We want to find out whether a controller can learn to steer a soft arm when it doesn't know what the arm is carrying, and for that we need a soft continuum robot arm to experiment on. It hangs over a table, picks up small odd-shaped things up to about 50 mm across and 250 g, and sorts them by weight. We'll build it ourselves, two a year counting a spare. It must reach 200 mm to any side with the full load, and turn its tip to horizontal when empty. I also want it to reach the same place, pointing the same way, in more than one shape.

It hangs from our frame of 25 mm slotted aluminium profile, with 480 mm between the posts and free space on top. The table height adjusts, but keep the tip within 800 mm of the crossbars. What hangs should stay under 1 kg. You have filtered air at 4 bar, 24 V with 120 W for the arm, and 0-10 V signals. Our cameras track reflective balls with M3 threads (9.5 and 12.7 mm), and they need to see the shape of the whole arm. It shouldn't keep swinging for long after a move. Students work beside it, so a stop button must make it go limp without dropping what it holds, and it mustn't wake up by itself afterwards. Soft parts will wear out, and we have to be able to change them one at a time.

Aim for about €8,000 per arm in parts and outside work, with no money for tooling. We have a normal university workshop: welding, lathes, mills, saws, laser cutter, several kinds of printer, casting and sewing benches. Outside we can use foundries, moulders, sheet-metal and board houses, and the usual catalogues.

## Design

## What the load asks of the arm

Two cases size the arm. I allow 0.75 kg for what hangs.

- **Full load at 200 mm:** 2.45 N × 0.2 m, plus 7.4 N at about 0.1 m, gives 1.2 N m at the top.
- **Empty, tip horizontal:** 7.4 N at about 0.2 m gives 1.5 N m at the top.

Position and pointing direction take five freedoms. A section that bends two ways gives two, so two sections give four and three give six. Three sections leave one spare, which is the second shape that the experiment wants.

## What bends it

| Option | At these limits | Verdict |
|---|---|---|
| Cast silicone chambers | 15 mm bore at 1 bar pushes 18 N; at a 16 mm lever that is 0.3 N m | too weak, and needs moulds |
| Cables from motors above | strong enough, but the lower sections' cables run through the upper ones and disturb them | coupling and friction spoil the experiment |
| Braided air muscles | 390 N at 2.75 bar from latex tube and nylon sleeving | chosen |

Each section has three muscles 120° apart. The hubs hold them on a 32 mm circle. Each is a 9 × 8 mm bladder in a loose braid. Stock tube and sleeving need no tooling.

| Section | Hub to hub | Swing | Pull, straight | Torque left at full swing, weaker axis | Needed, load at 200 mm |
|---|---|---|---|---|---|
| Upper | 195 mm | 30° | 390 N | 3.1 N m | 1.2 N m |
| Middle | 210 mm | 45° | 350 N | 2.1 N m | under 1.2 N m |
| Lower | 188 mm | 45° | 215 N | 1.2 N m | about 0.9 N m |

The torque is the pull at that shortening times a lever of about 12 mm, less the section's own stiffness. For the upper section: 337 N × 12.1 mm − 0.95 N m = 3.1 N m.

## A spine that must not buckle

Muscles only pull, so something has to push back: up to 3 × 390 = 1170 N. A 3.5 mm glass-fibre rod fixed at both hub faces buckles at 4π²EI/L² = 39.5 × 295,000 / 171² = 400 N.

A 5 mm rod would stand alone at about 1,660 N. It would also take 3.8 N m to bend through 30°, most of the 4.1 N m that the muscle gives there.

So I keep the thin rod and brace it. Nine printed guides in each section, about 16 mm apart in the upper one, tie it to the taut muscles. The lower section, with less pull, has a 3 mm rod. Bending alone stresses the middle rod to 40,000 × 1.75 × 0.785 / 186 = 296 MPa at 45°.

The guides also hold the muscles at their lever. A muscle swells as it shortens, to about 19 mm in the upper section at full swing, so the eyes there are 19.5 mm. The middle and lower guides have eyes of 20.2 and 18.2 mm.

The rod lies inside a 6 × 4 mm hose, and the gap round it carries the gripper's vacuum. No separate line is needed along the arm.

## Holding odd shapes

A suction cup needs a smooth face, and fingers need joints, a drive and a grasp plan. A latex balloon of ground coffee takes the object's shape and stiffens under vacuum. A cone, drawn up by a nut, pinches its neck in a printed bell. A felt disc keeps the grains out of the spine hose.

## Valves on the frame, hoses round the arm

Nine regulators of 250 g weigh 2.25 kg, so they can't hang from a 1 kg arm. They stand on a deck above the crossbars, and each muscle has its own 4 × 2.5 mm hose. Three hoses end in the base, six pass the upper section and three the middle one.

A straight hose 29 mm from the axis would have to stretch 29 × 0.524 = 15 mm at 30° of bend. The hoses are therefore wound about once round each of these two sections, outside the foam, so that they pass both the long and the short side.

## Limp on stop, and still afterwards

- The stop button cuts power to all the valves. The regulators exhaust, and a normally closed dump valve shuts the air inlet and empties the supply gallery.
- A separator in that gallery keeps the incoming air on the dump valve's side.
- The ejector's check valve keeps the gripper's vacuum.
- The relay has to be picked up again by a start button.

Vented, the rods straighten the arm. One board carries the relay, fuses and eleven valve sockets. A comb takes the pull off the cable plugs.

The board also works the gripper from one 0-10 V signal. Two comparators read it: from 3 V the ejector sucks, and from 7 V it vents and the suction coil is held off. At 0 V, or with the lead off, both coils rest and the load stays held. Two contacts would ask for signals that the controller doesn't give, and could close together: 9 × 12 W + 4 W + 8 W = 120 W, with the relay's coil on top.

## Materials and processes for two arms a year

| Pieces | Material | Process, and what it asks |
|---|---|---|
| Base, hubs | acetal | milled from both sides; threads cut straight into it |
| Muscle inlets; end plugs | brass; aluminium | turned from hexagon, which leaves spanner flats |
| Spine sockets | aluminium | turned, then drilled for the air |
| Guides, bell, comb | PA12 | powder printed; no tools, no supports |
| Gripper plug | aluminium | turned, two flats milled |
| Marker feet | ABS | turned from rod |
| Bladders, sleeves, spacers | latex, foam | cut from tube; the foam is slit |
| Bands, straps, tabs, patches | two-faced hook tape, strap, hook tape | cut flat |
| Crossbars; deck | aluminium | sawn profile; laser-cut 3 mm sheet |
| Valve board; filter | FR4; felt | two-layer board; disc cut from sheet |

The hubs could be aluminium. A junction hub's outline holds 63 cm³ before the cuts, which is about 90 g in acetal and 170 g in aluminium, and all of it swings.

Bought parts are the rods, hoses, braids, fittings, clamps, valves, manifold, markers, balloon and knitted cover.

## Building it and changing a muscle

1. Make and leak-test the nine muscles.
2. Fit the first spine socket to the base. Add rod, hose and muscles, then thread on foam spacers and guides in turn.
3. Close each section with its hub and plug screws, while all of it is still open. Each section is turned 60° against the last, so that muscle ends and inlets pass each other in the hub.
4. Wrap on the slit foam sleeves and tie them. Wind the hoses, pull on the covers, then fit bands and markers.
5. Fit the gripper, hang the arm and connect the deck.

To change a muscle, open the bands, roll back the cover, take off the hoses that lie over the sleeves and open the sleeves. For a lower muscle the gripper comes off too. A ball-end key undoes the plug screw, and the muscle unscrews and draws out through the guides.

The foam spacers are slit like the sleeves. As closed rings they would come off only with the whole section apart; slit, a 10 mm spacer passes sideways between two muscles, which leave 27.7 − 15.5 = 12.2 mm.

The cover's three lengths are held by the bands, whose hooks grip the ends under them. Only the upper one's top is tied to the base, with a cable tie that is cut and replaced. Sewn into one, they would have to be changed together. A length draws off downwards, once the gripper and the marker balls in its way are off.

## Check against the brief

| Target | Verdict |
|---|---|
| 250 g at 200 mm to any side | missed until the cap on pressures is set: without it the muscles need 1.2 of 3.1 N m at the top and about 0.9 of 1.2 N m in the lower section; the grip is to be tested |
| Tip horizontal, empty | met for the angle: the swings add up to 120°; missed for the torque until the same cap is set, without which the top needs 1.5 of 3.1 N m, the middle about 1 of 2.1 and the lower section under 0.6 of 1.2 |
| More than one shape for a pose | met: six freedoms against five; bends of about 22°, −45° and 23°, and their mirror image, bring the tip to one place, pointing down |
| Odd objects to 50 mm and 250 g | to be tested |
| Sorting by weight | not shown: there is no scale, so the controller must infer weight from pressures and markers; the least difference it can tell is to be tested |
| Frame, 480 mm between posts | crossbars (480 mm) and deck (440 mm) fit; the dump valve's hose loops out to 265 mm from the middle, past the posts' faces at 240 mm, and needs an elbow fitting at the manifold's end if they rise above the deck; brackets to the posts are still to be drawn |
| Tip within 800 mm of the crossbars | met: 26 + 593 + 95 = 714 mm with the gripper jammed; vented, its egg hangs about 85 mm below the plug: 26 + 593 + 40 + 85 = 744 mm |
| Under 1 kg hanging | estimated at 0.75 kg below the base; to be weighed. The bolted base adds about 0.3 kg, and you have to say whether it counts: if so, the sum is just over 1 kg, and the base's plate must be pocketed |
| 24 V, 120 W | not shown until the cap's circuit is designed: 9 × 12 W + 4 W + 4 W = 116 W, plus the relay's coil at under 1 W, with suction or vent on but never both; the gripper's comparators take under 0.5 W of the 3 W left, and the circuit for the cap must live on the rest |
| 4 bar air, 0-10 V signals | met: regulators of 0-2.75 bar for 0-10 V, and one more 0-10 V signal for the gripper's suction and vent |
| Cameras see the whole shape | 22 markers at six levels; sight lines to be tested |
| Swing dies quickly | foam sleeves; to be tested |
| Limp on stop, load kept, no restart | to be tested, with how long the vacuum lasts |
| Soft parts changed singly | met for muscles, sleeves, air hoses, balloon, foam spacers and the cover's three lengths; missed for the spine hoses, which are glued in with their rods. Instead of glue, the spine sockets need a clamp that doesn't notch the rod, and a seal round the hose that leaves the air gap open; whether the clamp carries the arm and the seal holds the vacuum is to be tested |
| €8,000, no tooling | not costed; needs quotes before release, above all for the nine regulators; stock tube and sleeving, printing and machining serve it |

**Weak spots that stay open**

- All three muscles of a section at full pressure move nothing and load the rod hard. I estimate about 700 MPa against a strength of 900, so the first section gets a proof load and the controller must avoid that state. It is still learning, so the valve board must cap the sum of each section's three pressures, whatever the controller asks. The cap has to be worked out from the rod's strength, in fatigue too, with a proper margin, and may cost some stiffness, and torque where two muscles pull together. The torques above must be worked out again with it.
- With the full load stretched out near the ends of the swings, the top needs about 2.8 of its 3.1 N m. Nothing in the model bars that pose yet; the controller must, until it is tested.
- Twist is not controlled. How far a load out of the bending plane turns the arm must be worked out before release; if too far, the sleeves need a layer that resists it.
- The vacuum path is narrow, so full jamming will take some seconds.
- The three kinds of guide look alike and must be gauged before assembly.

The model that follows doesn't yet have the cap on pressures or the spine sockets without glue. I hold back its release until both are worked out, the torques suffice under the cap, and the twist and the quotes are known.

design.py (build123d, millimetres) builds the pieces and their assembly, and ends with product, the parts list, where each made piece names the folder of its shop programs. Its other words: bodies: what moves as one, the first standing still; joins: how the copies of a body hold; joints: a tree, each at 0 in the pose drawn; springs: their two ends; cables: drawn only; order: each copy with the way it comes from, and how far; show: about six seconds of the product at work; stands: false if it is held, hung or bolted down; mounted: what a wall, door or bench holds; slings: cloth or cord fast to two bodies; yearly: how many are made in a year; spec: the ratings, loads, sizes and flows of such a product; drives: what moves each axis; tools: tool points with their payload. Part 1 of 2:

FILE: design.py
"""Soft continuum arm: three sections of three air muscles each, and a granular jamming gripper."""

import math
from bisect import bisect
from functools import cache
from typing import NamedTuple

from build123d import *


BOTTOM = (Align.CENTER, Align.CENTER, Align.MIN)
TOP = (Align.CENTER, Align.CENTER, Align.MAX)


# ---- Sections. A place on a section is s, down the spine from the middle of the hub above it,
# ---- an azimuth (0 at the right, -90 at the front) and a radius.
class Section(NamedTuple):
    name: str
    length: float  # from hub to hub
    bend: float  # as it stands; plus swings the tip to the right
    muscles: tuple  # azimuths; the first muscle is the one that pulls
    swing: float  # range from straight, in any direction
    sleeve_d: float
    sleeve_bore: float
    braid_d: float  # over a muscle, when the section is straight
    braid: float  # angle of its strands to its axis then
    eye_d: float  # in the guides: a muscle fills it just past the end of the swing, and is necked by it from there on
    rod_d: float  # of the spine, which bears all three muscles at full pressure


UPPER = Section("Upper", 195, 4, (0, 120, 240), 30, 54, 48, 15.5, 23, 19.5, 3.5)
MIDDLE = Section("Middle", 210, -17, (180, 300, 60), 45, 54, 48, 15.5, 24, 20.2, 3.5)
LOWER = Section("Lower", 188, 7, (0, 120, 240), 45, 51, 47, 14.5, 27.5, 18.2, 3)
SECTIONS = (UPPER, MIDDLE, LOWER)
STIFF = 28  # straight at each end, over the hub and the muscle fittings

# ---- Hubs
HUB_D, RIM_Z = 64, 7  # the rim reaches RIM_Z each side of the middle
BOSS_D, BOSS_Z = 48.5, 12  # spigots for the sleeves
EDGE = 0.5
MUSCLE_R = 16
PORTS, SEATS = (0, 120, 240), (60, 180, 300)  # muscles that hang from a hub, and that end on it
HOSE_R, PASS_TURN = 29, 20  # the hoses' circle; a hose that passes lies this far round from one that ends
NOTCH_R, NOTCH_W, NOTCH_CORNER = 26, 11, 2.5  # room for the feed elbows
SLOT_R, SLOT_W, SLOT_FROM, SLOT_ARC = 27.5, 6, 38, 58  # lightening slots
PORT_D, PORT_THREAD, PORT_DEPTH = 5, 13, 16  # M5
SPINE_PORT_D, SPINE_THREAD, SPINE_DEPTH = 10, 11.5, 13.5  # M10 x 1
SEAL_ROOM, SEAL_DEPTH = 2.4, 0.8  # a recess this much wider than its port squeezes an O-ring of 1 mm cord by 20%
BARB_PORT_D, SHORT_THREAD, SHORT_DEPTH = 3, 6, 8  # bought fittings screw straight into the acetal, and their rings seal on its face; the air loads them with 6 N at most
FEED_Z, FEED_DEPTH = 2.5, 11  # the cross hole passes over the inlet fitting's tip
PILOT_BORE, PILOT_D, PILOT_H = 7, 6.9, 3
HEAD_BORE, HEAD_SEAT_Z = 8, 2  # for the end plugs' screws
TAP_DRILL = {3: 2.5, 4: 3.3, 5: 4.2, 8: 6.8, 10: 9}
PITCH = {3: 0.5, 4: 0.7, 5: 0.8, 6: 1, 8: 1.25, 10: 1, 12: 1}
CLEAR = {4: 4.5, 6: 6.6}

# ---- Base
PLATE_W, PLATE_D, PLATE_Z, PLATE_T, PLATE_CORNER = 108, 120, 14, 12, 5
RIB_D, RIB_W = 66, 2.5  # at the foot of the collar: the cover is tied on above it
BOLT_X, BOLT_BORE, BOLT_SINK = 42, 13, 8  # four M6 into the slots of 25-series rails, at 1.5 N m with thread lock
BASE_HOSES = (-40, 80, 200)  # where the hose pairs leave the base

# ---- Muscles: a thin latex bladder in a nylon braid
# The braid is cut to close on the bladder only when the muscle is longest, outside a full bend. In a straight section it stands loose.
BLADDER_D, BLADDER_BORE, BRAID_T = 9, 8, 0.5
PRESSURE, LATEX_G = 0.275, 0.4  # MPa: the regulators' most, and the shear modulus of latex
COLLAR_H, COLLAR_FLATS = 3, 11
# The braid is lashed with wire into a groove behind a metal shoulder, which takes its pull; its end is fused to a bead behind the lashing.
# The ear clamp bears on nothing but braid and bladder, and only seals: it squeezes the latex by 30%.
ANCHOR_D, ANCHOR_W, SHOULDER_D, SHOULDER_H, LASHING_D = 7, 2.5, 10.4, 1, 1.2
BARB_L, SHANK_D, BARB_D, BARB_CONE, BARB_TIP = 9, 8.2, 8.6, 2.5, 7.4
INLET_THREAD, INLET_BORE, RELIEF_D, RELIEF_W = 11.5, 2, 3.9, 1.5
BARB_BORE, BARB_HOLLOW = 5, 9
PLUG_THREAD, PLUG_HOLE = 10.5, 12.5
CLAMP_BORE, CLAMP_W, CLAMP_T = 9.9, 5, 0.5
BARB_START = COLLAR_H + ANCHOR_W + SHOULDER_H
CLAMP_Z = BARB_START + EDGE
MUSCLE_S = BOSS_Z + BARB_START

# ---- Spine, sleeve and hoses
# A glass-fibre rod bears the muscles' pull. It lies in the vacuum hose, and the air passes round it.
# Guides keep the muscles at their lever and so brace the rod; lengths of foam tube space them.
SPINE_HOSE_D, SPINE_HOSE_BORE, SPINE_D = 6, 4, 10
ROD_MODULUS, ROD_DENSITY, SOFT_STIFFNESS = 40000, 0.002, 16000  # MPa; g/mm3; N mm2 of hoses and foam in bending
GUIDES, GUIDE_T, GUIDE_FLAT_R, GUIDE_EDGE = 9, 5, 19, 0.4
GUIDE_WALL, GUIDE_WEB = 1.25, 1  # outside an eye, and the least between an eye and the spine hose
SOCKET_FLATS, SOCKET_D, SOCKET_H, SOCKET_SHANK, SOCKET_RELIEF_D = 14, 9, 10, 10, 8.6
ROD_SEAT, GLUE_GAP = 8, 0.1
PLENUM_D, PLENUM_H, BYPASS_D, BYPASS_R, BYPASS_DEPTH = 5.5, 2.5, 1.4, 3, 11  # three holes take the vacuum past the rod's seat
TIE_W, TIE_T, TIE_HEAD, TIE_TURN, TIE_SQUEEZE = 2.5, 1, (3.3, 4.5, 5), 32, 0.5  # cable ties squeeze the sleeves' ends on the spigots
HOSE_D, HOSE_BORE = 4, 2.5
HOSE_HEX, ELBOW_SHOULDER = 2.5, 4.5  # where a hose starts on its fitting
# The way each hose is wound: rows of s, azimuth, radius. They bow off the sleeve, which gives them slack.
UPPER_WINDS = (
    ((16, -40, HOSE_R), (26, -46, 30), (40, -78, 31), (58, -130, 31.5), (72, -188, 31.5), (86, -250, 31), (102, -306, 31), (130, -362, 35), (152, -402, 32), (170, -418, 29), (180, -420, HOSE_R)),
    ((15, 80, HOSE_R), (27, 68, 29.5), (39, 28, 30), (51, -32, 31), (63, -88, 32.5), (73, -136, 32.5), (84, -178, 30), (100, -218, 29.5), (125, -255, 30), (150, -288, 30), (168, -299, 29), (180, -300, HOSE_R)),
    ((16, 200, HOSE_R), (26, 196, 31), (42, 170, 32.5), (58, 103, 31.5), (72, 36, 33.5), (84, -8, 33.5), (98, -47, 32), (111, -90, 31.5), (124, -131, 31.5), (140, -164, 31.5), (162, -178, 29), (180, -180, HOSE_R)),
)
MIDDLE_WINDS = (
    ((16, -40, HOSE_R), (34, -41, 29), (55, -52, 29), (71, -80, 30), (82, -116, 32.5), (97, -164, 33.5), (108, -202, 33.5), (128, -270, 31), (152, -330, 31), (178, -357, 29), (195, -360, HOSE_R)),
    ((16, 80, HOSE_R), (34, 79, 29), (58, 68, 29), (78, 38, 29.5), (93, -4, 31), (105, -50, 31.5), (115, -96, 32), (128, -144, 31.5), (152, -186, 34), (174, -226, 30), (186, -238, 29), (195, -240, HOSE_R)),
    ((16, 200, HOSE_R), (34, 197, 29.5), (62, 182, 33), (88, 142, 32), (108, 80, 31), (132, 6, 33), (154, -60, 30), (173, -105, 29), (186, -118, 29), (195, -120, HOSE_R)),
)

# ---- Covers: rows of s, radius at the left, radius at the right, between the hoses' ridges
CLOTH, CLOTH_SQUEEZE = 1, 0.3
COVER_ROWS = {
    UPPER: ((-6, 33.5, 33.5), (-2, 33, 33), (2, 33, 33), (4.5, 34, 34), (20, 34, 34), (35, 34, 33.5), (50, 34, 32.5), (75, 33, 34), (95, 31, 34.5), (110, 31, 33.5), (125, 31, 35), (148, 32, 35), (162, 30.5, 32.5), (172, 29.5, 31), (183, 33, 33), (193, 33, 33)),
    MIDDLE: ((2, 33, 33), (8, 33, 33), (20, 30, 30.5), (36, 31.5, 31), (52, 34.5, 31.5), (75, 35, 32), (100, 34, 32), (115, 32.5, 31.5), (138, 33, 33), (160, 34, 31.5), (177, 33.5, 31.5), (191, 32.5, 32.5), (198, 33, 33), (208, 33, 33)),
    LOWER: ((2, 33, 33), (7.5, 33, 33), (17, 26.5, 26.5), (22, 26.5, 26.5), (34, 28, 27.5), (50, 28.5, 28), (53, 28.5, 28), (56, 26.5, 26.5), (160, 26.5, 26.5), (167, 27, 27), (176, 33, 33), (195, 33, 33), (198, 30.5, 30.5)),
}
# The three lengths end on the rims of the junction hubs, where the bands hook onto both ends, so that each length comes off alone. The upper one's top is tied above the base's rib, and the lower one's foot draws in under the wrist hub.
RIDGE_SLOPE, RIDGE_ROUND = 0.55, 3  # how the cloth falls away from a hose
PATCH_TENT, PATCH_DENT = 12, 5  # and how far round a patch it is lifted or pressed down
WRINKLES = {  # from s, to s, pitch, height
    UPPER: ((84, 104, 7.5, 0.3), (128, 176, 8, 0.45)),
    MIDDLE: ((140, 172, 11, 0.35),),
    LOWER: ((20, 46, 9, 0.3), (57, 85, 7, 0.6), (112, 166, 6, 0.6)),
}
HEM_S, GATHERS, GATHER_HEIGHT = (-6, 7), 11, 1.2  # the cloth frills above the tie round its top, and bunches below it

# ---- Bands, patches and markers
BAND_W, STRAP_T, STRAP_CORNER = 25, 1.5, 3
TAB_ARC = 44  # hook tape across a band's ends, at the back
BAND_R = HUB_D / 2 + CLOTH - CLOTH_SQUEEZE
PATCH_SIDE, PATCH_R = 23, 34
PATCHES = {  # s, azimuth, radius of the cloth under it, turn from a diamond
    UPPER: ((96, -117, 33, -17), (95, -25, 36.5, 0), (96, 159, 33, 0), (96, 70, 34.5, 0)),
    MIDDLE: ((79, -163, 36.5, 0), (84, -51, 33.5, 0), (82, 73, 33, 0)),
}
STRAP_S, STRAP_R = 99, LOWER.sleeve_d / 2 + CLOTH
STRAPS = {"Right strap": (-102, 162), "Front pad": (-138, 23), "Left strap": (-245, 103)}  # from azimuth, arc
STRAP_MARKERS = ((105, -181), (96, -32), (99, 29))  # s, azimuth
BAND_MARKERS = ((-136, -41, 35, 147), (-148, -48, 50, 135), (-143, -39, 32, 166))
BALL_D, LARGE_BALL_D, BALL_FLAT = 9.5, 12.7, 0.5
FOOT_D, FOOT_T, FOOT_NECK, LOW_FOOT, TALL_FOOT, FOOT_SINK = 11, 1, 4.5, 3, 5.5, 0.4
STUD_L, STUD_HOLE, STUD_RELIEF_D, STUD_RELIEF_W = 7.2, 7.8, 2.3, 1

# ---- Gripper: depths below the middle of the wrist hub
NECK_D, NECK_FOOT_D, SHOULDER_Z, NECK_BLEND = 44, 38, 36, 8
BELL_D, BELL_Z, BELL_WALL = 66, 58, 2.5
WRIST_BOSS_D, WRIST_BOSS_Z = 21.6, 16  # under the wrist hub: it centres the bell and takes the stem
NUT_ROOM_D, NUT_SEAT_Z = 22, 22.5
CONE_TOP, CONE_TOP_D, CONE_FOOT, CONE_FOOT_D = 28, 19.5, 38, 27  # the nut, finger-tight, draws this cone into the bell's throat and pinches the membrane's neck
CONE_ROOM = 1.5  # over the cone, so that it seats on nothing but the latex
KEY_D, KEY_FLATS, KEY_H, KEY_PLAY = 12, 9, 4, 0.4  # the bell holds the plug by two flats, so that no torque passes through the latex
STEM_D, STEM_BORE, STEM_REACH, STEM_THREAD, STEM_HOLE, LAND_D = 8, 4, 7.5, 9, 11, 6
NOSE_D, NOSE_L, NOSE_BORE, GROOVE_D, GROOVE_W, GROOVE_Z = 5.8, 6.5, 2, 4.4, 1.4, -3.5  # a 4.2 x 1 O-ring, squeezed by 18% in the wrist's reamed land
FILTER_D, FILTER_T = 18, 2
LATEX, PINCH, NECK_TRIM = 0.5, 0.1, 1.5
BULB_D, BULB_Z, LIP_Z = 76, 77, 95
LOAD_D, LOAD_TOP, LOAD_H, LOAD_EDGE = 60, 87, 32, 6

# ---- Rails and valve deck. The rails run on to the posts of the laboratory's frame
RAIL, RAIL_L, RAIL_Y = 25, 480, 47.5
RAIL_SLOT, RAIL_LIP, RAIL_ROOM, RAIL_CORE, RAIL_BORE = 6.5, 2.2, 14.4, 9, 5
RAIL_Z = PLATE_Z + PLATE_T
DECK_L, DECK_FRONT, DECK_BACK, DECK_T, DECK_CORNER, WINDOW_D, DECK_BOLT_X = 440, -115, 140, 3, 8, 76, 200
DECK_Z = RAIL_Z + RAIL + DECK_T
MANIFOLD_L, MANIFOLD_W, MANIFOLD_H, MANIFOLD_Y = 420, 58, 18, 106
G18, G18_DRILL, G18_PITCH, G18_THREAD = 9.73, 8.8, 0.907, 8  # G1/8, ISO 228
GALLERY_Z, SUPPLY_Y, EXHAUST_Y, OUTLET_Y, OUTLET_DEPTH, VALVE_PORT_D = 9, 1, 15, -18, 14, 4  # a valve's port 1 meets the supply gallery, 2 its outlet, 3 the exhaust gallery
STATIONS = [36 * k for k in range(-5, 6)]  # dump valve, nine regulators and, in the middle, the ejector
DUMP, EJECTOR = 0, 5
SUPPLY_BAR = 4
SEPARATOR_X = (STATIONS[DUMP] + STATIONS[DUMP + 1]) / 2  # it parts the supply gallery: the inlet's side reaches only the dump valve
SEPARATOR_L, SEPARATOR_SLEEVE, SEPARATOR_CORE_D, SEPARATOR_KEY = 14, 8, 8, 3
VALVE_SCREWS, VALVE_THREAD, VALVE_HOLE = ((12, -24), (-12, 24)), 10, 13
MANIFOLD_SCREWS = [(x, y) for x in (-204, 204) for y in (-24, 24)]
VALVE_W, VALVE_D, VALVE_STEP, VALVE_HEAD = 35, 57, 42, 38
REGULATOR_H, SOLENOID_H, SOCKET_Z, SOCKET_L, CORDSET_L = 83, 72, 60, 11, 36
BOARD_L, BOARD_W, BOARD_T, BOARD_CORNER, BOARD_AT, STANDOFF_L = 210, 54, 1.6, 2, (-30, -84), 10
BOARD_HOLES = [(side * x, y) for side in (-1, 1) for x, y in ((100, 21), (100, -21), (42.5, 3), (27, -15))]
BOARD_SOCKETS, SOCKET_Y = [17 * k for k in range(-5, 6)], 18  # one for each station
POWER_AT, STOP_LOOP_AT, COMMAND_AT, RELAY_AT, START_AT = (-80, -18), (87, -18), (0, -17), (65, -16.5), (37, -16.5)
STOP_AT, STOP_BOX, STOP_H, STOP_SCREWS = (160, -78), 68, 50, ((-24, -24), (24, 8))
GLAND_Z, GLAND_L = 34, 18
CABLE_D, COMB_SEAT, COMB_MOUTH = 4.5, 4.2, 3.4  # the valve cables' jackets snap into the comb, which relieves their plugs
COMB_L, COMB_BOLT_X, COMB_FOOT_W, COMB_T, COMB_H, COMB_REACH = 184, 100, 16, 4.5, 34, 22.5


# ---- Places along the arm
def polar(r, azimuth):
    return r * math.cos(math.radians(azimuth)), r * math.sin(math.radians(azimuth))


def along(section, s):
    """The spine's place at s, in the frame of the hub above: straight, one arc, straight."""
    arc = section.length - 2 * STIFF
    radius = arc / math.radians(section.bend)
    bent = min(max(s - STIFF, 0), arc)
    turn, straight = bent / radius, s - STIFF - bent
    x = radius * (1 - math.cos(turn)) + straight * math.sin(turn)
    z = -STIFF - radius * math.sin(turn) - straight * math.cos(turn)
    return Location((x, 0, z), (0, -math.degrees(turn), 0))


def point(section, s, azimuth, r):
    return (along(section, s) * Pos(*polar(r, azimuth))).position


def outward(azimuth, r):
    """A place on a cylinder: z points out, x down."""
    return Rot(0, 0, azimuth) * Pos(r, 0, 0) * Rot(0, 90, 0)


def between(rows, s):
    """The values at s on smooth curves through the rows, which never overshoot them."""
    s = min(max(s, rows[0][0]), rows[-1][0])
    k = min(bisect([row[0] for row in rows], s), len(rows) - 1) - 1
    step = rows[k + 1][0] - rows[k][0]
    t = (s - rows[k][0]) / step

    def slope(n, column):
        if n in (0, len(rows) - 1):
            return 0
        p, q = ((b[column] - a[column]) / (b[0] - a[0]) for a, b in (rows[n - 1 : n + 1], rows[n : n + 2]))
        return 2 * p * q / (p + q) if p * q > 0 else 0

    return [
        rows[k][c] + (rows[k + 1][c] - rows[k][c]) * t * t * (3 - 2 * t) + step * t * (1 - t) * ((1 - t) * slope(k, c) - t * slope(k + 1, c))
        for c in range(1, len(rows[0]))
    ]


def fade(x):
    """1 up to x = 0, 0 from x = 1 on."""
    x = min(max(x, 0), 1)
    return 1 - x * x * (3 - 2 * x)


def steps(start, end, about):
    count = round((end - start) / about)
    return [start + (end - start) * k / count for k in range(count + 1)]


def hoses(section):
    """Winds of a section's hoses. In the upper one, a hose for the lower section runs beside and under each of the three."""
    if section == UPPER:
        return UPPER_WINDS + tuple(tuple((s, azimuth + PASS_TURN, HOSE_R) for s, azimuth, _ in wind) for wind in UPPER_WINDS)
    return MIDDLE_WINDS if section == MIDDLE else ()


@cache
def hose_track(section):
    return [(s, *between(wind, s)) for wind in hoses(section) for s in steps(RIM_Z, section.length - RIM_Z, 0.5)]


def cloth_radii(section, s, azimuths):
    """The cover's outside at s: draped over the hoses, wrinkled, and pulled smooth under the patches."""
    left, right = between(COVER_ROWS[section], s)
    near = [row for row in hose_track(section) if abs(row[0] - s) < 14]
    free = fade((14 - min(s, section.length - s)) / 6)  # nothing stands up under a band
    across = lambda a, b, r: r * math.radians((a - b + 180) % 360 - 180)
    radii = []
    for azimuth in azimuths:
        r = (left + right) / 2 + (right - left) / 2 * math.cos(math.radians(azimuth))
        for start, end, pitch, height in WRINKLES[section]:
            phase = s - start + 1.5 * math.sin(math.radians(2 * azimuth + 9 * s))
            r += height * fade((start + 3 - s) / 3) * fade((s - end + 3) / 3) * math.sin(math.pi * phase / pitch) ** 2
        if section == UPPER:
            r += GATHER_HEIGHT * sum(fade(abs(s - hem_s) / 4) for hem_s in HEM_S) * math.sin(math.radians(GATHERS * azimuth / 2)) ** 2
        if near:
            fall = lambda t, a: RIDGE_SLOPE * (math.hypot(s - t, across(azimuth, a, r), RIDGE_ROUND) - RIDGE_ROUND)
            ridge = max(hose_r - fall(t, a) for t, a, hose_r in near) + HOSE_D / 2 + CLOTH
            r += free * ((ridge - r) + math.hypot(ridge - r, 0.8)) / 2
        for patch_s, patch_azimuth, seat_r, turn in PATCHES.get(section, ()):
            u, v = polar(math.hypot(s - patch_s, w := across(azimuth, patch_azimuth, seat_r)), math.degrees(math.atan2(w, s - patch_s)) - 45 - turn)
            shift, angle = seat_r - PATCH_R, w / seat_r
            lift = shift * math.cos(angle) + math.sqrt(PATCH_R**2 - (shift * math.sin(angle)) ** 2) - r
            r += lift * fade((max(abs(u), abs(v)) - PATCH_SIDE / 2) / (PATCH_TENT if lift > 0 else PATCH_DENT))
        radii.append(r)
    return radii


def cover_rings(section):
    """Outer and inner rings down a cover."""
    azimuths, rows = steps(90, 450, 6 if hoses(section) else 12)[:-1], COVER_ROWS[section]
    for s in steps(rows[0][0], rows[-1][0], 2 if hoses(section) else 1.5):
        place, radii = along(section, s), cloth_radii(section, s, azimuths)
        lines = [[(place * Pos(*polar(r - under, azimuth))).position for r, azimuth in zip(radii, azimuths)] for under in (0, CLOTH)]
        yield [Wire([Edge.make_spline(line, periodic=True, parameters=list(range(len(line) + 1)))]) for line in lines]


# ---- Soft pieces
def make_cover(section):
    """A length of tubular knit, drawn as it lies on the arm."""
    outer, inner = zip(*cover_rings(section))
    with BuildPart() as cover:
        skins = [Shell.make_loft(rings).face() for rings in (outer, inner)]
        ends = [Face(outer[k], [inner[k]]) for k in (0, -1)]
        add(Solid(Shell(skins + ends)).fix(), clean=False)
    return cover.part


def soft_tube(section, d, bore, start, end, offset=0):
    """A length of tube that follows the spine, offset to the right of it. It is cut straight, and drawn as it lies, without a muscle's swelling"""
    at = lambda s: point(section, s, 0, offset)
    arc_end = section.length - STIFF
    with BuildPart() as tube:
        with BuildLine():
            if start < STIFF:
                Line(at(start), at(STIFF))
            ThreePointArc(at(STIFF), at((STIFF + arc_end) / 2), at(arc_end))
            if end > arc_end:
                Line(at(arc_end), at(end))
        with BuildSketch(Plane(at(start))):
            Circle(d / 2)
            if bore:
                Circle(bore / 2, mode=Mode.SUBTRACT)
        sweep()
    return tube.part


def muscle_offset(section, number):
    return polar(MUSCLE_R, section.muscles[number])[0]


def make_bladder(section, number):
    return soft_tube(section, BLADDER_D, BLADDER_BORE, MUSCLE_S, section.length - MUSCLE_S, muscle_offset(section, number))


LASHING_R, LASHING_Z = ANCHOR_D / 2 + BRAID_T + LASHING_D / 2, COLLAR_H + ANCHOR_W - BRAID_T - LASHING_D / 2


def make_braid(section, number):
    """Each end runs under its clamp, over the shoulder and under the lashing."""
    offset, r = muscle_offset(section, number), section.braid_d / 2
    bladder_r, shoulder_r, groove_r = BLADDER_D / 2, SHOULDER_D / 2, ANCHOR_D / 2
    groove_end, bead_end, clamp_end, full = COLLAR_H + ANCHOR_W, LASHING_Z - LASHING_D / 2, CLAMP_Z + CLAMP_W + BRAID_T, STIFF - BOSS_Z
    inside = [(r - BRAID_T, full), (bladder_r, clamp_end), (bladder_r, BARB_START), (shoulder_r, BARB_START), (shoulder_r, groove_end), (groove_r, groove_end), (groove_r, COLLAR_H), (shoulder_r, COLLAR_H)]
    outside = [(shoulder_r, bead_end), *((radius + BRAID_T, z) for radius, z in ((groove_r, bead_end), (groove_r, groove_end - BRAID_T), (shoulder_r, groove_end - BRAID_T), (shoulder_r, CLAMP_Z), (bladder_r, CLAMP_Z), (bladder_r, clamp_end))), (r, full)]
    with BuildPart() as cuff:
        turned(inside + outside)
    middle = soft_tube(section, 2 * r, 2 * (r - BRAID_T), STIFF, section.length - STIFF, offset)
    with BuildPart() as braid:
        add(middle)
        with Locations(Pos(offset, 0, -BOSS_Z) * FLIP, along(section, section.length - BOSS_Z) * Pos(offset, 0, 0)):
            add(cuff.part)
    return braid.part


def make_spine_rod(section):
    return soft_tube(section, section.rod_d, 0, BOSS_Z - ROD_SEAT, section.length - BOSS_Z + ROD_SEAT)


def make_spine_hose(section):
    return soft_tube(section, SPINE_HOSE_D, SPINE_HOSE_BORE, BOSS_Z + PLENUM_H, section.length - BOSS_Z - PLENUM_H)


def guide_pitch(section):
    return (section.length - 2 * (BOSS_Z + SOCKET_H) + GUIDE_T) / (GUIDES + 1)


def make_spine_foam(section):
    """One of these lies on each side of a guide. It is slit with a knife, and comes off sideways between two muscles; the slit is drawn closed"""
    with BuildPart() as foam:
        Cylinder(SPINE_D / 2, guide_pitch(section) - GUIDE_T)
        Hole(SPINE_HOSE_D / 2)
    return foam.part


def make_sleeve(section):
    """It is slit along the back with a knife, wrapped on last and taped shut; the slit is drawn closed"""
    return soft_tube(section, section.sleeve_d, section.sleeve_bore, RIM_Z, section.length - RIM_Z)


def arc_pair(a, a_way, b, b_way):
    """Inside a BuildLine: two tangent arcs from a to b."""
    chord, k = b - a, 2 - 2 * a_way.dot(b_way)
    run = chord.dot(a_way + b_way)
    leg = chord.dot(chord) / (run + math.sqrt(run**2 + k * chord.dot(chord)))
    middle = (a + b + (a_way - b_way) * leg) / 2
    TangentArc(a, middle, tangent=a_way)
    TangentArc(b, middle, tangent=-b_way)


def make_hose(section, number):
    """From a barb under the hub above to an elbow in the hub below, or to a barb on it if it goes on."""
    wind = hoses(section)[number]
    start, end = RIM_Z + HOSE_HEX, section.length - (FEED_Z + ELBOW_SHOULDER if number < 3 else RIM_Z + HOSE_HEX)
    at = lambda s: point(section, s, *between(wind, s))
    way = lambda s: (at(s + 0.01) - at(s - 0.01)).normalized()
    knots = steps(wind[0][0], wind[-1][0], 9)
    with BuildPart() as hose:
        with BuildLine():
            Line(at(start), at(knots[0]))
            for a, b in zip(knots, knots[1:]):
                arc_pair(at(a), way(a) if a > knots[0] else Vector(0, 0, -1), at(b), way(b) if b < knots[-1] else way(end))
            Line(at(knots[-1]), at(end))
        with BuildSketch(Plane(at(start))):
            Circle(HOSE_D / 2)
            Circle(HOSE_BORE / 2, mode=Mode.SUBTRACT)
        sweep(clean=False)
    return hose.part


def make_strap(r, arc, corner=0):
    with BuildPart() as strap:
        with BuildSketch(Plane.XZ):
            with Locations((r + STRAP_T / 2, 0)):
                Rectangle(STRAP_T, BAND_W)
        revolve(axis=Axis.Z, revolution_arc=arc)
        if corner:
            fillet(strap.edges().group_by(SortBy.LENGTH)[0], corner)
    return strap.part


BAND_ARC = 359.5  # the ends meet at the back


def make_band():
    """Two-faced tape: its hooks grip the ends of the covers under it, and its loops take the tab."""
    return make_strap(BAND_R, BAND_ARC)


def make_band_tab():
    return make_strap(BAND_R + STRAP_T, TAB_ARC)


def make_lower_strap(name):
    return make_strap(STRAP_R, STRAPS[name][1], STRAP_CORNER)


def patch_corners(turn):
    """In the flat: x along the arm, y round it."""
    return [polar(PATCH_SIDE / math.sqrt(2), turn + 90 * k) for k in range(4)]


def make_patch(turn=0):
    """A square of hook tape, curved about an axis along x."""
    wrap = lambda x, y, r: Vector(x, r * math.sin(y / PATCH_R), r * math.cos(y / PATCH_R) - PATCH_R)
    corners = patch_corners(turn)
    with BuildPart() as patch:
        with BuildSketch(Plane.YZ):
            with Locations((0, -PATCH_R)):
                Circle(PATCH_R + STRAP_T)
                Circle(PATCH_R, mode=Mode.SUBTRACT)
        extrude(amount=PATCH_SIDE, both=True)
        outlines = [
            Wire([Edge.make_spline([wrap(ax + (bx - ax) * t, ay + (by - ay) * t, r) for t in steps(0, 1, 0.25)]) for (ax, ay), (bx, by) in zip(corners, corners[1:] + corners[:1])])
            for r in (PATCH_R - 10, PATCH_R + 10)
        ]
        add(Solid.make_loft(outlines, ruled=True), mode=Mode.INTERSECT)
    return patch.part


# ---- Hubs and base
def drill(places, *sizes, tip=False):
    """Inside a BuildPart: a hole down each place's z, of sizes (diameter, depth) from the widest on; with tip, the last ends in the drill's point."""
    outline, top = [(0, 0)], 0
    for d, depth in sizes:
        outline += [(d / 2, -top), (d / 2, -depth)]
        top = depth
    hole = Solid.revolve(Plane.XZ * Face(Wire.make_polygon(outline + [(0, -top - 0.3 * d * tip)])), 360, Axis.Z)
    add([place * hole for place in places], mode=Mode.SUBTRACT)


FLIP = Rot(180, 0, 0)


def above(r, azimuth, z):
    return Pos(*polar(r, azimuth), z)


def below(r, azimuth, z):
    return Pos(*polar(r, azimuth), -z) * FLIP


def feed(azimuth):
    return Pos(0, 0, FEED_Z) * outward(azimuth, NOTCH_R)


def hub_side(rim_d=HUB_D, boss_d=BOSS_D, boss_z=BOSS_Z):
    """Half of a hub's outline, from its rim to the axis at one face."""
    rim = [(rim_d / 2, RIM_Z - EDGE), (rim_d / 2 - EDGE, RIM_Z)]
    return rim + [(boss_d / 2, RIM_Z), (boss_d / 2, boss_z - EDGE), (boss_d / 2 - EDGE, boss_z), (0, boss_z)]


def turned(outline):
    """Inside a BuildPart: the outline of radii and heights, revolved about z."""
    with BuildSketch(Plane.XZ, mode=Mode.PRIVATE) as profile:
        Polygon(*outline, align=None)
    revolve(profile.sketch, axis=Axis.Z)


def seal_recess(d):
    return d + SEAL_ROOM, SEAL_DEPTH


SPINE_PORT = seal_recess(SPINE_PORT_D), (SPINE_PORT_D, SPINE_THREAD), (TAP_DRILL[SPINE_PORT_D], SPINE_DEPTH)


def muscle_ports():
    """M5 for the inlet fittings, each with the recess for its O-ring."""
    drill([below(MUSCLE_R, a, BOSS_Z) for a in PORTS], seal_recess(PORT_D), (PORT_D, PORT_THREAD), (TAP_DRILL[PORT_D], PORT_DEPTH), tip=True)


def plug_seats():
    """Pilot bores for the end plugs, which are screwed from below; and slots outside them for lightness."""
    drill([above(MUSCLE_R, a, BOSS_Z) for a in SEATS], (PILOT_BORE, PILOT_H + EDGE), (CLEAR[4], 2 * BOSS_Z))
    drill([below(MUSCLE_R, a, BOSS_Z) for a in SEATS], (HEAD_BORE, BOSS_Z + HEAD_SEAT_Z))
    with BuildSketch(mode=Mode.PRIVATE) as slots:
        for azimuth in PORTS:
            SlotArc(Edge.make_circle(SLOT_R, start_angle=azimuth + SLOT_FROM, end_angle=azimuth + SLOT_FROM + SLOT_ARC), SLOT_W)
    extrude(slots.sketch, amount=BOSS_Z, both=True, mode=Mode.SUBTRACT)


def make_junction_hub():
    """Joins two sections, feeds the three muscles under it and passes three hoses and the vacuum on."""
    with BuildPart() as hub:
        turned(hub_side()[::-1] + [(r, -z) for r, z in hub_side()])
        with BuildSketch() as notches:
            with PolarLocations(NOTCH_R + NOTCH_W / 2, 3):
                RectangleRounded(NOTCH_W, NOTCH_W, NOTCH_CORNER)
        extrude(amount=BOSS_Z, both=True, mode=Mode.SUBTRACT)
        muscle_ports()
        plug_seats()
        drill([feed(a) for a in PORTS], (BARB_PORT_D, SHORT_THREAD), (TAP_DRILL[BARB_PORT_D], FEED_DEPTH), tip=True)
        for side in (above, below):
            drill([side(HOSE_R, a + PASS_TURN, RIM_Z) for a in PORTS], (BARB_PORT_D, SHORT_THREAD), (TAP_DRILL[BARB_PORT_D], RIM_Z))
            drill([side(0, 0, BOSS_Z)], *SPINE_PORT)
    return hub.part


def make_wrist_hub():
    with BuildPart() as hub:
        turned(hub_side()[::-1] + [(r, -z) for r, z in hub_side(HUB_D, WRIST_BOSS_D, WRIST_BOSS_Z)])
        plug_seats()
        drill([above(0, 0, BOSS_Z)], *SPINE_PORT)
        drill([below(0, 0, WRIST_BOSS_Z)], (STEM_D, STEM_THREAD), (TAP_DRILL[STEM_D], STEM_HOLE), tip=True)
        Hole(LAND_D / 2)
    return hub.part


BASE_PASSES = [azimuth + turn for turn in (0, PASS_TURN) for azimuth in BASE_HOSES]
BASE_PORTS = [(MUSCLE_R, azimuth) for azimuth in PORTS] + [(HOSE_R, azimuth) for azimuth in BASE_PASSES]
VACUUM_PORT = 0, 0
BASE_BOLTS = [(x, y) for x in (-BOLT_X, BOLT_X) for y in (-RAIL_Y, RAIL_Y)]


def make_base():
    """The mounting plate with the top hub on it: ten M5 ports above, the upper section below."""
    with BuildPart() as base:
        turned([(0, PLATE_Z), (HUB_D / 2, PLATE_Z), (HUB_D / 2, RIB_W - RIM_Z), (RIB_D / 2, RIB_W - RIM_Z), *[(r, -z) for r, z in hub_side(RIB_D)]])
        with BuildSketch(Plane.XY.offset(PLATE_Z)):
            RectangleRounded(PLATE_W, PLATE_D, PLATE_CORNER)
        extrude(amount=PLATE_T)
        drill([Pos(x, y, PLATE_Z) * FLIP for x, y in BASE_BOLTS], (BOLT_BORE, BOLT_SINK), (CLEAR[6], PLATE_T))
        muscle_ports()
        drill([below(0, 0, BOSS_Z)], *SPINE_PORT)
        drill([above(r, a, RAIL_Z) for r, a in (VACUUM_PORT, *BASE_PORTS[:3])], (PORT_D, SHORT_THREAD), (TAP_DRILL[PORT_D], RAIL_Z))
        drill([above(r, a, RAIL_Z) for r, a in BASE_PORTS[3:]], (PORT_D, SHORT_THREAD), (TAP_DRILL[PORT_D], SHORT_DEPTH), tip=True)
        drill([below(HOSE_R, a, RIM_Z) for a in BASE_PASSES], (BARB_PORT_D, SHORT_THREAD), (TAP_DRILL[BARB_PORT_D], RIM_Z + RAIL_Z))
    return base.part


# ---- Muscle and spine fittings: z = 0 is the face that seats on the hub, and the barb or socket points up
BARB_END = BARB_START + BARB_L
RIDGE_Z = BARB_END - BARB_CONE - EDGE
ANCHOR = [(ANCHOR_D / 2, COLLAR_H), (ANCHOR_D / 2, COLLAR_H + ANCHOR_W), (SHOULDER_D / 2, COLLAR_H + ANCHOR_W)]
BARB = [(SHOULDER_D / 2, BARB_START - 0.3), (SHOULDER_D / 2 - 0.3, BARB_START), (SHANK_D / 2, BARB_START), (SHANK_D / 2, RIDGE_Z), (BARB_D / 2, RIDGE_Z), (BARB_D / 2, RIDGE_Z + EDGE), (BARB_TIP / 2, BARB_END)]
PILOT = [(PILOT_D / 2 - EDGE, -PILOT_H), (PILOT_D / 2, EDGE - PILOT_H), (PILOT_D / 2, 0)]
SOCKET_NECK = [(SOCKET_D / 2, COLLAR_H), (SOCKET_D / 2, SOCKET_H - EDGE), (SOCKET_D / 2 - EDGE, SOCKET_H)]


def socket_bores(section):
    return (SPINE_HOSE_D + GLUE_GAP, SOCKET_H - PLENUM_H), (PLENUM_D, SOCKET_H), (section.rod_d + GLUE_GAP, SOCKET_H + ROD_SEAT)


def shank(d, relief_d, length):
    """A thread with a chamfer at its tip and a relief under the collar."""
    return [(relief_d / 2, -length), (d / 2, (d - relief_d) / 2 - length), (d / 2, -RELIEF_W), (relief_d / 2, -RELIEF_W), (relief_d / 2, 0)]


INLET_SHANK, SPINE_SHANK = shank(PORT_D, RELIEF_D, INLET_THREAD), shank(SPINE_PORT_D, SOCKET_RELIEF_D, SOCKET_SHANK)


def collar(flats):
    """Inside a BuildPart: what is left of the hexagon bar, for a spanner."""
    with BuildSketch(mode=Mode.PRIVATE) as bar:
        RegularPolygon(flats / 2, 6, major_radius=False)
    extrude(bar.sketch, amount=COLLAR_H)


def make_inlet_fitting():
    with BuildPart() as fitting:
        turned([(0, -INLET_THREAD), *INLET_SHANK, (0, 0)])
        collar(COLLAR_FLATS)
        turned([(0, COLLAR_H), *ANCHOR, *BARB, (0, BARB_END)])
        drill([above(0, 0, BARB_END)], (BARB_BORE, BARB_HOLLOW), tip=True)
        Hole(INLET_BORE / 2)
    return fitting.part


def make_end_plug():
    """It turns freely in its seat until the muscle lies untwisted, and a spanner holds it there while its screw is tightened."""
    with BuildPart() as plug:
        turned([(0, -PILOT_H), *PILOT, (0, 0)])
        collar(COLLAR_FLATS)
        turned([(0, COLLAR_H), *ANCHOR, *BARB, (0, BARB_END)])
        drill([below(0, 0, PILOT_H)], (4, PLUG_THREAD), (TAP_DRILL[4], PLUG_HOLE), tip=True)
    return plug.part


def make_spine_socket(section):
    """The rod is glued into the deep seat and bears on its floor; the hose is glued into the mouth."""
    with BuildPart() as socket:
        turned([(0, -SOCKET_SHANK), *SPINE_SHANK, (0, 0)])
        collar(SOCKET_FLATS)
        turned([(0, COLLAR_H), *SOCKET_NECK, (0, SOCKET_H)])
        drill([above(0, 0, SOCKET_H)], *socket_bores(section))
        drill([below(BYPASS_R, a, SOCKET_SHANK) for a in PORTS], (BYPASS_D, BYPASS_DEPTH), tip=True)
    return socket.part


def eye_r(section):
    """The muscles lie at the outside of their eyes, and swell inward as far as the web round the spine hose lets them."""
    return max(MUSCLE_R - (section.eye_d - section.braid_d) / 2, (SPINE_HOSE_D + section.eye_d) / 2 + GUIDE_WEB)


def make_guide(section):
    """A disc, which bears the muscles' push in any direction. A muscle with its fittings draws through an eye, and a ball-end key passes each flat to the plug screw above."""
    with BuildPart() as guide:
        with BuildSketch():
            Circle(eye_r(section) + section.eye_d / 2 + GUIDE_WALL)
            RegularPolygon(GUIDE_FLAT_R, 3, major_radius=False, mode=Mode.INTERSECT)
            with PolarLocations(eye_r(section), 3):
                Circle(section.eye_d / 2, mode=Mode.SUBTRACT)
            Circle(SPINE_HOSE_D / 2, mode=Mode.SUBTRACT)
        extrude(amount=GUIDE_T / 2, both=True)
        fillet([edge for face in guide.faces().filter_by(Plane.XY) for wire in face.inner_wires() for edge in wire.edges()], GUIDE_EDGE)
    return guide.part


# ---- Markers
FOOT_SKIRT = [(FOOT_D / 2, FOOT_T), (FOOT_NECK / 2, FOOT_T + 1.5)]
STUD = [(1.1, STUD_L), (1.5, STUD_L - 0.4), (1.5, STUD_RELIEF_W), (STUD_RELIEF_D / 2, STUD_RELIEF_W), (STUD_RELIEF_D / 2, 0)]  # M3, from its tip


def make_marker_foot(height):
    with BuildPart() as foot:
        stud = [(r, height + z) for r, z in STUD[::-1]]
        turned([(0, 0), (FOOT_D / 2, 0), *FOOT_SKIRT, (FOOT_NECK / 2, height), *stud, (0, height + STUD_L)])
    return foot.part


def make_marker(d):
    with BuildPart() as ball:
        with Locations((0, 0, d / 2 - BALL_FLAT)):
            Sphere(d / 2)
        split(bisect_by=Plane.XY)
        drill([FLIP], (3, STUD_HOLE))
    return ball.part


# ---- Gripper
def cone_r(depth):
    return (CONE_TOP_D + (CONE_FOOT_D - CONE_TOP_D) * (depth - CONE_TOP) / (CONE_FOOT - CONE_TOP)) / 2


def dome(inset):
    """Three points of the bell's dome, from the neck to the rim, inset from its outside."""
    return (NECK_FOOT_D / 2 - inset, -SHOULDER_Z - 1.2 * inset), (BELL_D / 2 - 4.5 - 0.8 * inset, -SHOULDER_Z - 8 - 0.6 * inset), (BELL_D / 2 - inset, -BELL_Z)


def make_bell():
    gap, roof = LATEX - PINCH, CONE_TOP - CONE_ROOM
    with BuildPart() as bell:
        with BuildSketch(Plane.XZ) as outline:
            with BuildLine():
                throat = [(cone_r(CONE_FOOT) + gap, -CONE_FOOT), (cone_r(roof) + gap, -roof), (0, -roof)]
                nut_room = [(0, -NUT_SEAT_Z), (NUT_ROOM_D / 2, -NUT_SEAT_Z), (NUT_ROOM_D / 2, -RIM_Z)]
                Polyline(dome(BELL_WALL)[0], *throat, *nut_room, (NECK_D / 2, -RIM_Z), dome(0)[0])
                ThreePointArc(*dome(0))
                SagittaArc(dome(0)[2], dome(BELL_WALL)[2], 1)
                ThreePointArc(*dome(BELL_WALL))
            make_face()
            fillet(outline.vertices().sort_by_distance(dome(0)[0])[0], NECK_BLEND)
        revolve(axis=Axis.Z)
        with BuildSketch(Plane.XY.offset(-roof)):
            Circle((KEY_D + KEY_PLAY) / 2)
            Rectangle(2 * KEY_D, KEY_FLATS + KEY_PLAY, mode=Mode.INTERSECT)
        extrude(amount=roof - NUT_SEAT_Z, mode=Mode.SUBTRACT)
    return bell.part


THREAD_START, THREAD_END, KEY_TOP, PLUG_FOOT = 0.4 - NUT_SEAT_Z, STEM_REACH - WRIST_BOSS_Z, KEY_H - CONE_TOP, CONE_FOOT + 2
STEM_END, STEM_STEP = THREAD_END + NOSE_L, WRIST_BOSS_Z
STEM = [(NOSE_D / 2 - 0.3, STEM_END), (NOSE_D / 2, STEM_END - 0.3), (NOSE_D / 2, THREAD_END), (STEM_D / 2 - 0.8, THREAD_END), (STEM_D / 2, THREAD_END - 0.8), (STEM_D / 2, KEY_TOP)]
KEY = [(KEY_D / 2 - EDGE, KEY_TOP), (KEY_D / 2, KEY_TOP - EDGE), (KEY_D / 2, -CONE_TOP)]
GRIPPER_PLUG = [*STEM, *KEY, (CONE_TOP_D / 2, -CONE_TOP), (CONE_FOOT_D / 2, -CONE_FOOT), (CONE_FOOT_D / 2, 1 - PLUG_FOOT), (CONE_FOOT_D / 2 - 1, -PLUG_FOOT)]


def make_gripper_plug():
    with BuildPart() as plug:
        turned([(0, STEM_END), *GRIPPER_PLUG, (0, -PLUG_FOOT)])
        with BuildSketch(Plane.XY.offset(GROOVE_Z)):
            Circle(NOSE_D)
            Circle(GROOVE_D / 2, mode=Mode.SUBTRACT)
        extrude(amount=GROOVE_W / 2, both=True, mode=Mode.SUBTRACT)
        with BuildSketch(Plane.XY.offset(KEY_TOP)):
            Circle(KEY_D)
            Rectangle(2 * KEY_D, KEY_FLATS, mode=Mode.SUBTRACT)
        extrude(amount=-KEY_H, mode=Mode.SUBTRACT)
        drill([below(0, 0, PLUG_FOOT)], (FILTER_D, FILTER_T), (STEM_BORE, PLUG_FOOT - STEM_STEP), tip=True)
        Hole(NOSE_BORE / 2)
    return plug.part


def make_filter():
    with BuildPart() as disc:
        Cylinder(FILTER_D / 2, FILTER_T, align=BOTTOM)
    return disc.part


def bulb_line(inset):
    """Inside a BuildLine: the balloon from the mouth of the bell's throat to the axis, as it is jammed round the load."""
    start, side, rim = dome(BELL_WALL + inset)
    waist, lip = (rim[0], rim[1] - 1.5 - inset), (LOAD_D / 2 + inset, inset - LIP_Z)
    Line((cone_r(CONE_FOOT) + LATEX - inset, -CONE_FOOT - inset), start)
    ThreePointArc(start, side, rim)
    Line(rim, waist)
    Spline(waist, (BULB_D / 2 - inset, -BULB_Z), (lip[0] + 1.5 - inset, lip[1]), tangents=((1, -0.7), (-1, -0.7)))
    Polyline((lip[0] + 1.5 - inset, lip[1]), lip, (lip[0], -LOAD_TOP - LOAD_EDGE))
    RadiusArc((lip[0], -LOAD_TOP - LOAD_EDGE), (LOAD_D / 2 - LOAD_EDGE, inset - LOAD_TOP), -LOAD_EDGE - inset)
    Line((LOAD_D / 2 - LOAD_EDGE, inset - LOAD_TOP), (0, inset - LOAD_TOP))


def make_membrane():
    """Drawn as it is jammed round the load; vented, it hangs as an egg 60 across."""
    with BuildPart() as membrane:
        with BuildSketch(Plane.XZ):
            with BuildLine():
                bulb_line(0)
                bulb_line(LATEX)
                Line((0, -LOAD_TOP), (0, LATEX - LOAD_TOP))
                neck = CONE_TOP + NECK_TRIM
                Polyline((cone_r(CONE_FOOT) + LATEX, -CONE_FOOT), (cone_r(neck) + LATEX, -neck), (cone_r(neck), -neck), (cone_r(CONE_FOOT), -CONE_FOOT), (cone_r(CONE_FOOT), -CONE_FOOT - LATEX))
            make_face()
        revolve(axis=Axis.Z)
    return membrane.part


def make_fill():
    with BuildPart() as fill:
        with BuildSketch(Plane.XZ):
            with BuildLine():
                bulb_line(LATEX)
                Polyline((cone_r(CONE_FOOT), -CONE_FOOT - LATEX), (cone_r(CONE_FOOT), -PLUG_FOOT), (0, -PLUG_FOOT), (0, LATEX - LOAD_TOP))
            make_face()
        revolve(axis=Axis.Z)
    return fill.part


def make_load():
    with BuildPart() as load:
        Cylinder(LOAD_D / 2, LOAD_H, align=TOP)
        fillet(load.edges().filter_by(GeomType.CIRCLE), LOAD_EDGE)
    return load.part


# ---- Rails and valve deck
def rail_outline():
    """The 25-series T-slot section."""
    half, lip = RAIL / 2, RAIL / 2 - RAIL_LIP
    slot = [(half, RAIL_SLOT / 2), (lip, RAIL_SLOT / 2), (lip, RAIL_ROOM / 2), (lip - 1.8, RAIL_ROOM / 2), (RAIL_CORE / 2, RAIL_SLOT / 2 - 0.05)]
    side = [(half, 1 - half), *[(u, -v) for u, v in slot], *slot[::-1], (half, half - 1)]
    return [turn(u, v) for turn in (lambda u, v: (u, v), lambda u, v: (-v, u), lambda u, v: (-u, -v), lambda u, v: (v, -u)) for u, v in side]


def make_rail():
    with BuildPart() as rail:
        with BuildSketch(Plane.YZ):
            Polygon(*rail_outline(), align=None)
            Circle(RAIL_BORE / 2, mode=Mode.SUBTRACT)
        extrude(amount=RAIL_L / 2, both=True)
    return rail.part


DECK_BOLTS = [(x, y) for x in (-DECK_BOLT_X, DECK_BOLT_X) for y in (-RAIL_Y, RAIL_Y)]
COMB_BOLTS = [(BOARD_AT[0] + x, -RAIL_Y) for x in (-COMB_BOLT_X, COMB_BOLT_X)]
STANDOFFS = [(BOARD_AT[0] + x, BOARD_AT[1] + y) for x, y in BOARD_HOLES]
UNDER_SCREWS = [(x, MANIFOLD_Y + y) for x, y in MANIFOLD_SCREWS] + [(STOP_AT[0] + x, STOP_AT[1] + y) for x, y in STOP_SCREWS]
STANDOFF_D = 4.2
DECK_HOLES = {CLEAR[6]: DECK_BOLTS + COMB_BOLTS, CLEAR[4]: UNDER_SCREWS, STANDOFF_D: STANDOFFS, WINDOW_D: [(0, 0)]}

def make_deck():
    with BuildPart() as deck:
        with BuildSketch():
            with Locations((0, (DECK_FRONT + DECK_BACK) / 2)):
                RectangleRounded(DECK_L, DECK_BACK - DECK_FRONT, DECK_CORNER)
            for d, places in DECK_HOLES.items():
                with Locations(*places):
                    Circle(d / 2, mode=Mode.SUBTRACT)
        extrude(amount=DECK_T)
    return deck.part


def make_cable_comb():
    """Stands on the front rail's line and reaches over the board's sockets."""
    seat_y = BOARD_AT[1] + SOCKET_Y + RAIL_Y
    with BuildPart() as comb:
        with BuildSketch():
            SlotCenterToCenter(2 * COMB_BOLT_X, COMB_FOOT_W)
            with GridLocations(2 * COMB_BOLT_X, 0, 2, 1):
                Circle(CLEAR[6] / 2, mode=Mode.SUBTRACT)
        extrude(amount=COMB_T)
        with BuildSketch(Plane.YZ):
            front, shelf = -COMB_FOOT_W / 2, COMB_H - COMB_T
            Polygon((front, COMB_T), (front + 2 * COMB_T, COMB_T), (front + COMB_T, 2 * COMB_T), (front + COMB_T, COMB_H), (-COMB_REACH, COMB_H), (-COMB_REACH, shelf), (front - COMB_T, shelf), (front, shelf - COMB_T), align=None)
        extrude(amount=COMB_L / 2, both=True)
        with BuildSketch(Plane.XY.offset(COMB_H)):
            with Locations(*[(x, seat_y) for x in BOARD_SOCKETS]):
                Circle(COMB_SEAT / 2)
                mouth = [(COMB_MOUTH / 2, 0), (COMB_MOUTH / 2, -2), (COMB_MOUTH / 2 + 1.5, -5)]
                Polygon(*mouth[::-1], *[(-x, y) for x, y in mouth], align=None)
        extrude(amount=-COMB_T, mode=Mode.SUBTRACT)
    return comb.part


OUTLETS = [Pos(x, -MANIFOLD_W / 2, GALLERY_Z) * Rot(90, 0, 0) for x in STATIONS]
GALLERY_ENDS = [Pos(side * MANIFOLD_L / 2, y, GALLERY_Z) * Rot(0, side * 90, 0) for y in (SUPPLY_Y, EXHAUST_Y) for side in (1, -1)]
FEED_END, INLET_END, PLUGGED_END, SILENCER_END = GALLERY_ENDS


def make_manifold():
    """The valve maker's sub-base: a supply and an exhaust gallery under eleven stations, each with a G1/8 port at the front."""
    with BuildPart() as manifold:
        with BuildSketch(Plane.YZ):
            Rectangle(MANIFOLD_W, MANIFOLD_H, align=(Align.CENTER, Align.MIN))
            with Locations((SUPPLY_Y, GALLERY_Z), (EXHAUST_Y, GALLERY_Z)):
                Circle(G18_DRILL / 2, mode=Mode.SUBTRACT)
        extrude(amount=MANIFOLD_L / 2, both=True)
        drill(OUTLETS, (G18, G18_THREAD), (G18_DRILL, OUTLET_DEPTH), tip=True)
        drill(GALLERY_ENDS, (G18, G18_THREAD))
        drill([Pos(x, y, MANIFOLD_H) for x in STATIONS for y in (OUTLET_Y, SUPPLY_Y, EXHAUST_Y)], (VALVE_PORT_D, MANIFOLD_H - GALLERY_Z))
        drill([Pos(x + dx, y, MANIFOLD_H) for x in STATIONS for dx, y in VALVE_SCREWS], (4, VALVE_THREAD), (TAP_DRILL[4], VALVE_HOLE), tip=True)
        with Locations(*MANIFOLD_SCREWS):
            Hole(2)
    return manifold.part


def make_valve_board():
    with BuildPart() as board:
        with BuildSketch():
            RectangleRounded(BOARD_L, BOARD_W, BOARD_CORNER)
            with Locations(*BOARD_HOLES):
                Circle(1.6, mode=Mode.SUBTRACT)
        extrude(amount=BOARD_T)
    return board.part


# ---- Bought parts. A fitting's origin is its seat, and its thread points to -z
def hexagon(across, z, height, mode=Mode.ADD):
    with BuildSketch(Plane.XY.offset(z), mode=Mode.PRIVATE) as flats:
        RegularPolygon(across / 2, 6, major_radius=False, rotation=30)
    extrude(flats.sketch, amount=height, mode=mode)


def barb_outline(bore, z, length):
    return [(0, z), (bore / 2, z), (bore / 2, z + length / 2), (bore / 2 + 0.25, z + length / 2), (bore / 2 - 0.1, z + length), (0, z + length)]


def make_barb(thread, across, height, hose_bore):
    with BuildPart() as barb:
        Cylinder(thread / 2, thread, align=TOP)
        hexagon(across, 0, height)
        turned(barb_outline(hose_bore, height, hose_bore + 2.5))
        Hole((hose_bore - 1) / 2)
    return barb.part


def make_elbow():
    """A banjo with its barb along x."""
    rise = HOSE_R - NOTCH_R
    with BuildPart() as elbow:
        Cylinder(1.5, 3, align=TOP)
        Cylinder(3, rise + 2.5, align=BOTTOM)
        with BuildSketch(Plane.XY.offset(rise)):
            Polygon(*[(z, r) for r, z in [(0, 0), (2, 0), (2, ELBOW_SHOULDER), *barb_outline(HOSE_BORE, ELBOW_SHOULDER, 5)[1:]]], align=None)
        revolve(axis=Axis((0, 0, rise), (1, 0, 0)))
        drill([Pos(0, 0, -3) * FLIP], (1.5, 3 + rise + 1))
        drill([Pos(ELBOW_SHOULDER + 5, 0, rise) * Rot(0, 90, 0)], (1.4, ELBOW_SHOULDER + 5))
    return elbow.part


PUSH_IN_L, PUSH_IN_DEPTH = 16, 12


def make_push_in(thread, hose):
    body = max(hose + 4.5, thread + 3)
    with BuildPart() as fitting:
        Cylinder(thread / 2, 4 if thread < 6 else 6, align=TOP)
        top = [(body / 2, PUSH_IN_L - 3), (hose / 2 + 1, PUSH_IN_L - 3), (hose / 2 + 1, PUSH_IN_L - 1.2), (hose / 2 + 2.2, PUSH_IN_L - 1.2), (hose / 2 + 2.2, PUSH_IN_L)]
        turned([(0, 0), (body / 2, 0), *top, (0, PUSH_IN_L)])
        drill([Pos(0, 0, PUSH_IN_L)], (hose, PUSH_IN_DEPTH))
        hexagon(2.5 if thread < 6 or hose < 6 else 4, -6, PUSH_IN_L, Mode.SUBTRACT)
    return fitting.part


def make_ear_clamp():
    with BuildPart() as clamp:
        with BuildSketch():
            Circle(CLAMP_BORE / 2 + CLAMP_T)
            with Locations((0, CLAMP_BORE / 2 + 1.3)):
                RectangleRounded(4.5, 2.4, 0.9)
                RectangleRounded(4.5 - 2 * CLAMP_T, 2.4 - 2 * CLAMP_T, 0.4, mode=Mode.SUBTRACT)
            Circle(CLAMP_BORE / 2, mode=Mode.SUBTRACT)
        extrude(amount=CLAMP_W)
    return clamp.part


def make_lashing():
    """Two turns of wire, twisted tight, drawn as one ring"""
    with BuildPart() as lashing:
        Torus(LASHING_R, LASHING_D / 2)
    return lashing.part


def make_cable_tie(r):
    """Drawn tight to this radius and trimmed, with its head on x."""
    with BuildPart() as tie:
        Cylinder(r + TIE_T, TIE_W)
        with Locations((r, 0, 0)):
            Box(*TIE_HEAD, align=(Align.MIN, Align.CENTER, Align.CENTER))
        Hole(r)
    return tie.part


def make_sleeve_tie(section):
    return make_cable_tie((BOSS_D + (1 - TIE_SQUEEZE) * (section.sleeve_d - section.sleeve_bore)) / 2)


def make_o_ring(bore):
    with BuildPart() as ring:
        Torus(bore / 2 + 0.5, 0.5)
    return ring.part


def make_cap_screw(d, length):
    with BuildPart() as screw:
        Cylinder(d / 2, length, align=TOP)
        Cylinder(0.75 * d + 0.5, d, align=BOTTOM)
        hexagon({4: 3, 6: 5}[d], 0.45 * d, d, Mode.SUBTRACT)
    return screw.part


def make_button_screw(d, length):
    head, height, key = {3: (5.6, 2.4, 2), 4: (7.6, 2.2, 2.5), 6: (10.5, 3.3, 4)}[d]
    with BuildPart() as screw:
        turned([(0, -length), (d / 2, -length), (d / 2, 0), (head / 2, 0), (head / 2, 0.15 * height), (0.42 * head, 0.6 * height), (0.26 * head, height), (0, height)])
        hexagon(key, 0.4 * height, height, Mode.SUBTRACT)
    return screw.part


def make_ring(d, bore, height):
    with BuildPart() as ring:
        Cylinder(d / 2, height, align=BOTTOM)
        Hole(bore / 2)
    return ring.part


WASHER_T = 1.6


def make_stem_nut():
    with BuildPart() as nut:
        hexagon(13, 0, 4)
        Hole(STEM_D / 2)
    return nut.part


def make_slot_nut():
    with BuildPart() as nut:
        Box(16, 10, 4, align=BOTTOM)
        Hole(3)
    return nut.part


def make_valve(height):
    """A sub-base valve with its face seals, and an M12 socket at the front."""
    with BuildPart() as valve:
        Box(VALVE_W, VALVE_D, VALVE_STEP, align=BOTTOM)
        Box(VALVE_W, VALVE_HEAD, height, align=BOTTOM)
        chamfer(valve.edges().filter_by(Axis.X).group_by(Axis.Z)[-1], 2)
        with Locations(Pos(0, -VALVE_HEAD / 2, SOCKET_Z) * Rot(90, 0, 0)):
            Cylinder(6, SOCKET_L, align=BOTTOM)
        with Locations(*VALVE_SCREWS):
            Hole(CLEAR[4] / 2)
        drill([Pos(0, y, 0) * FLIP for y in (OUTLET_Y, SUPPLY_Y, EXHAUST_Y)], (VALVE_PORT_D, 8))
    return valve.part


def make_cordset_plug():
    with BuildPart() as plug:
        turned([(6, 0), (7.5, 0), (7.5, 12), (6.5, 12), (6.5, 26), (3.5, CORDSET_L), (0, CORDSET_L), (0, 8), (6, 8)])
    return plug.part


def make_port_plug():
    with BuildPart() as plug:
        Cylinder(G18 / 2, 6, align=TOP)
        Cylinder(6.5, 2, align=BOTTOM)
        hexagon(5, -3, 5, Mode.SUBTRACT)
    return plug.part


def make_separator():
    """It slides in slack, and its screw swells the rubber sleeve tight in the gallery. Drawn as set, in one piece"""
    with BuildPart() as separator:
        Cylinder(SEPARATOR_CORE_D / 2, SEPARATOR_L)
        Cylinder(G18_DRILL / 2, SEPARATOR_SLEEVE)
        hexagon(SEPARATOR_KEY, SEPARATOR_L / 2, -SEPARATOR_KEY, Mode.SUBTRACT)
    return separator.part


def make_silencer():
    with BuildPart() as silencer:
        Cylinder(G18 / 2, 6, align=TOP)
        hexagon(12, 0, 4)
        turned([(0, 4), (5.5, 4), (4, 20), (0, 20)])
        drill([Pos(0, 0, -6) * FLIP], (5, 22))
    return silencer.part
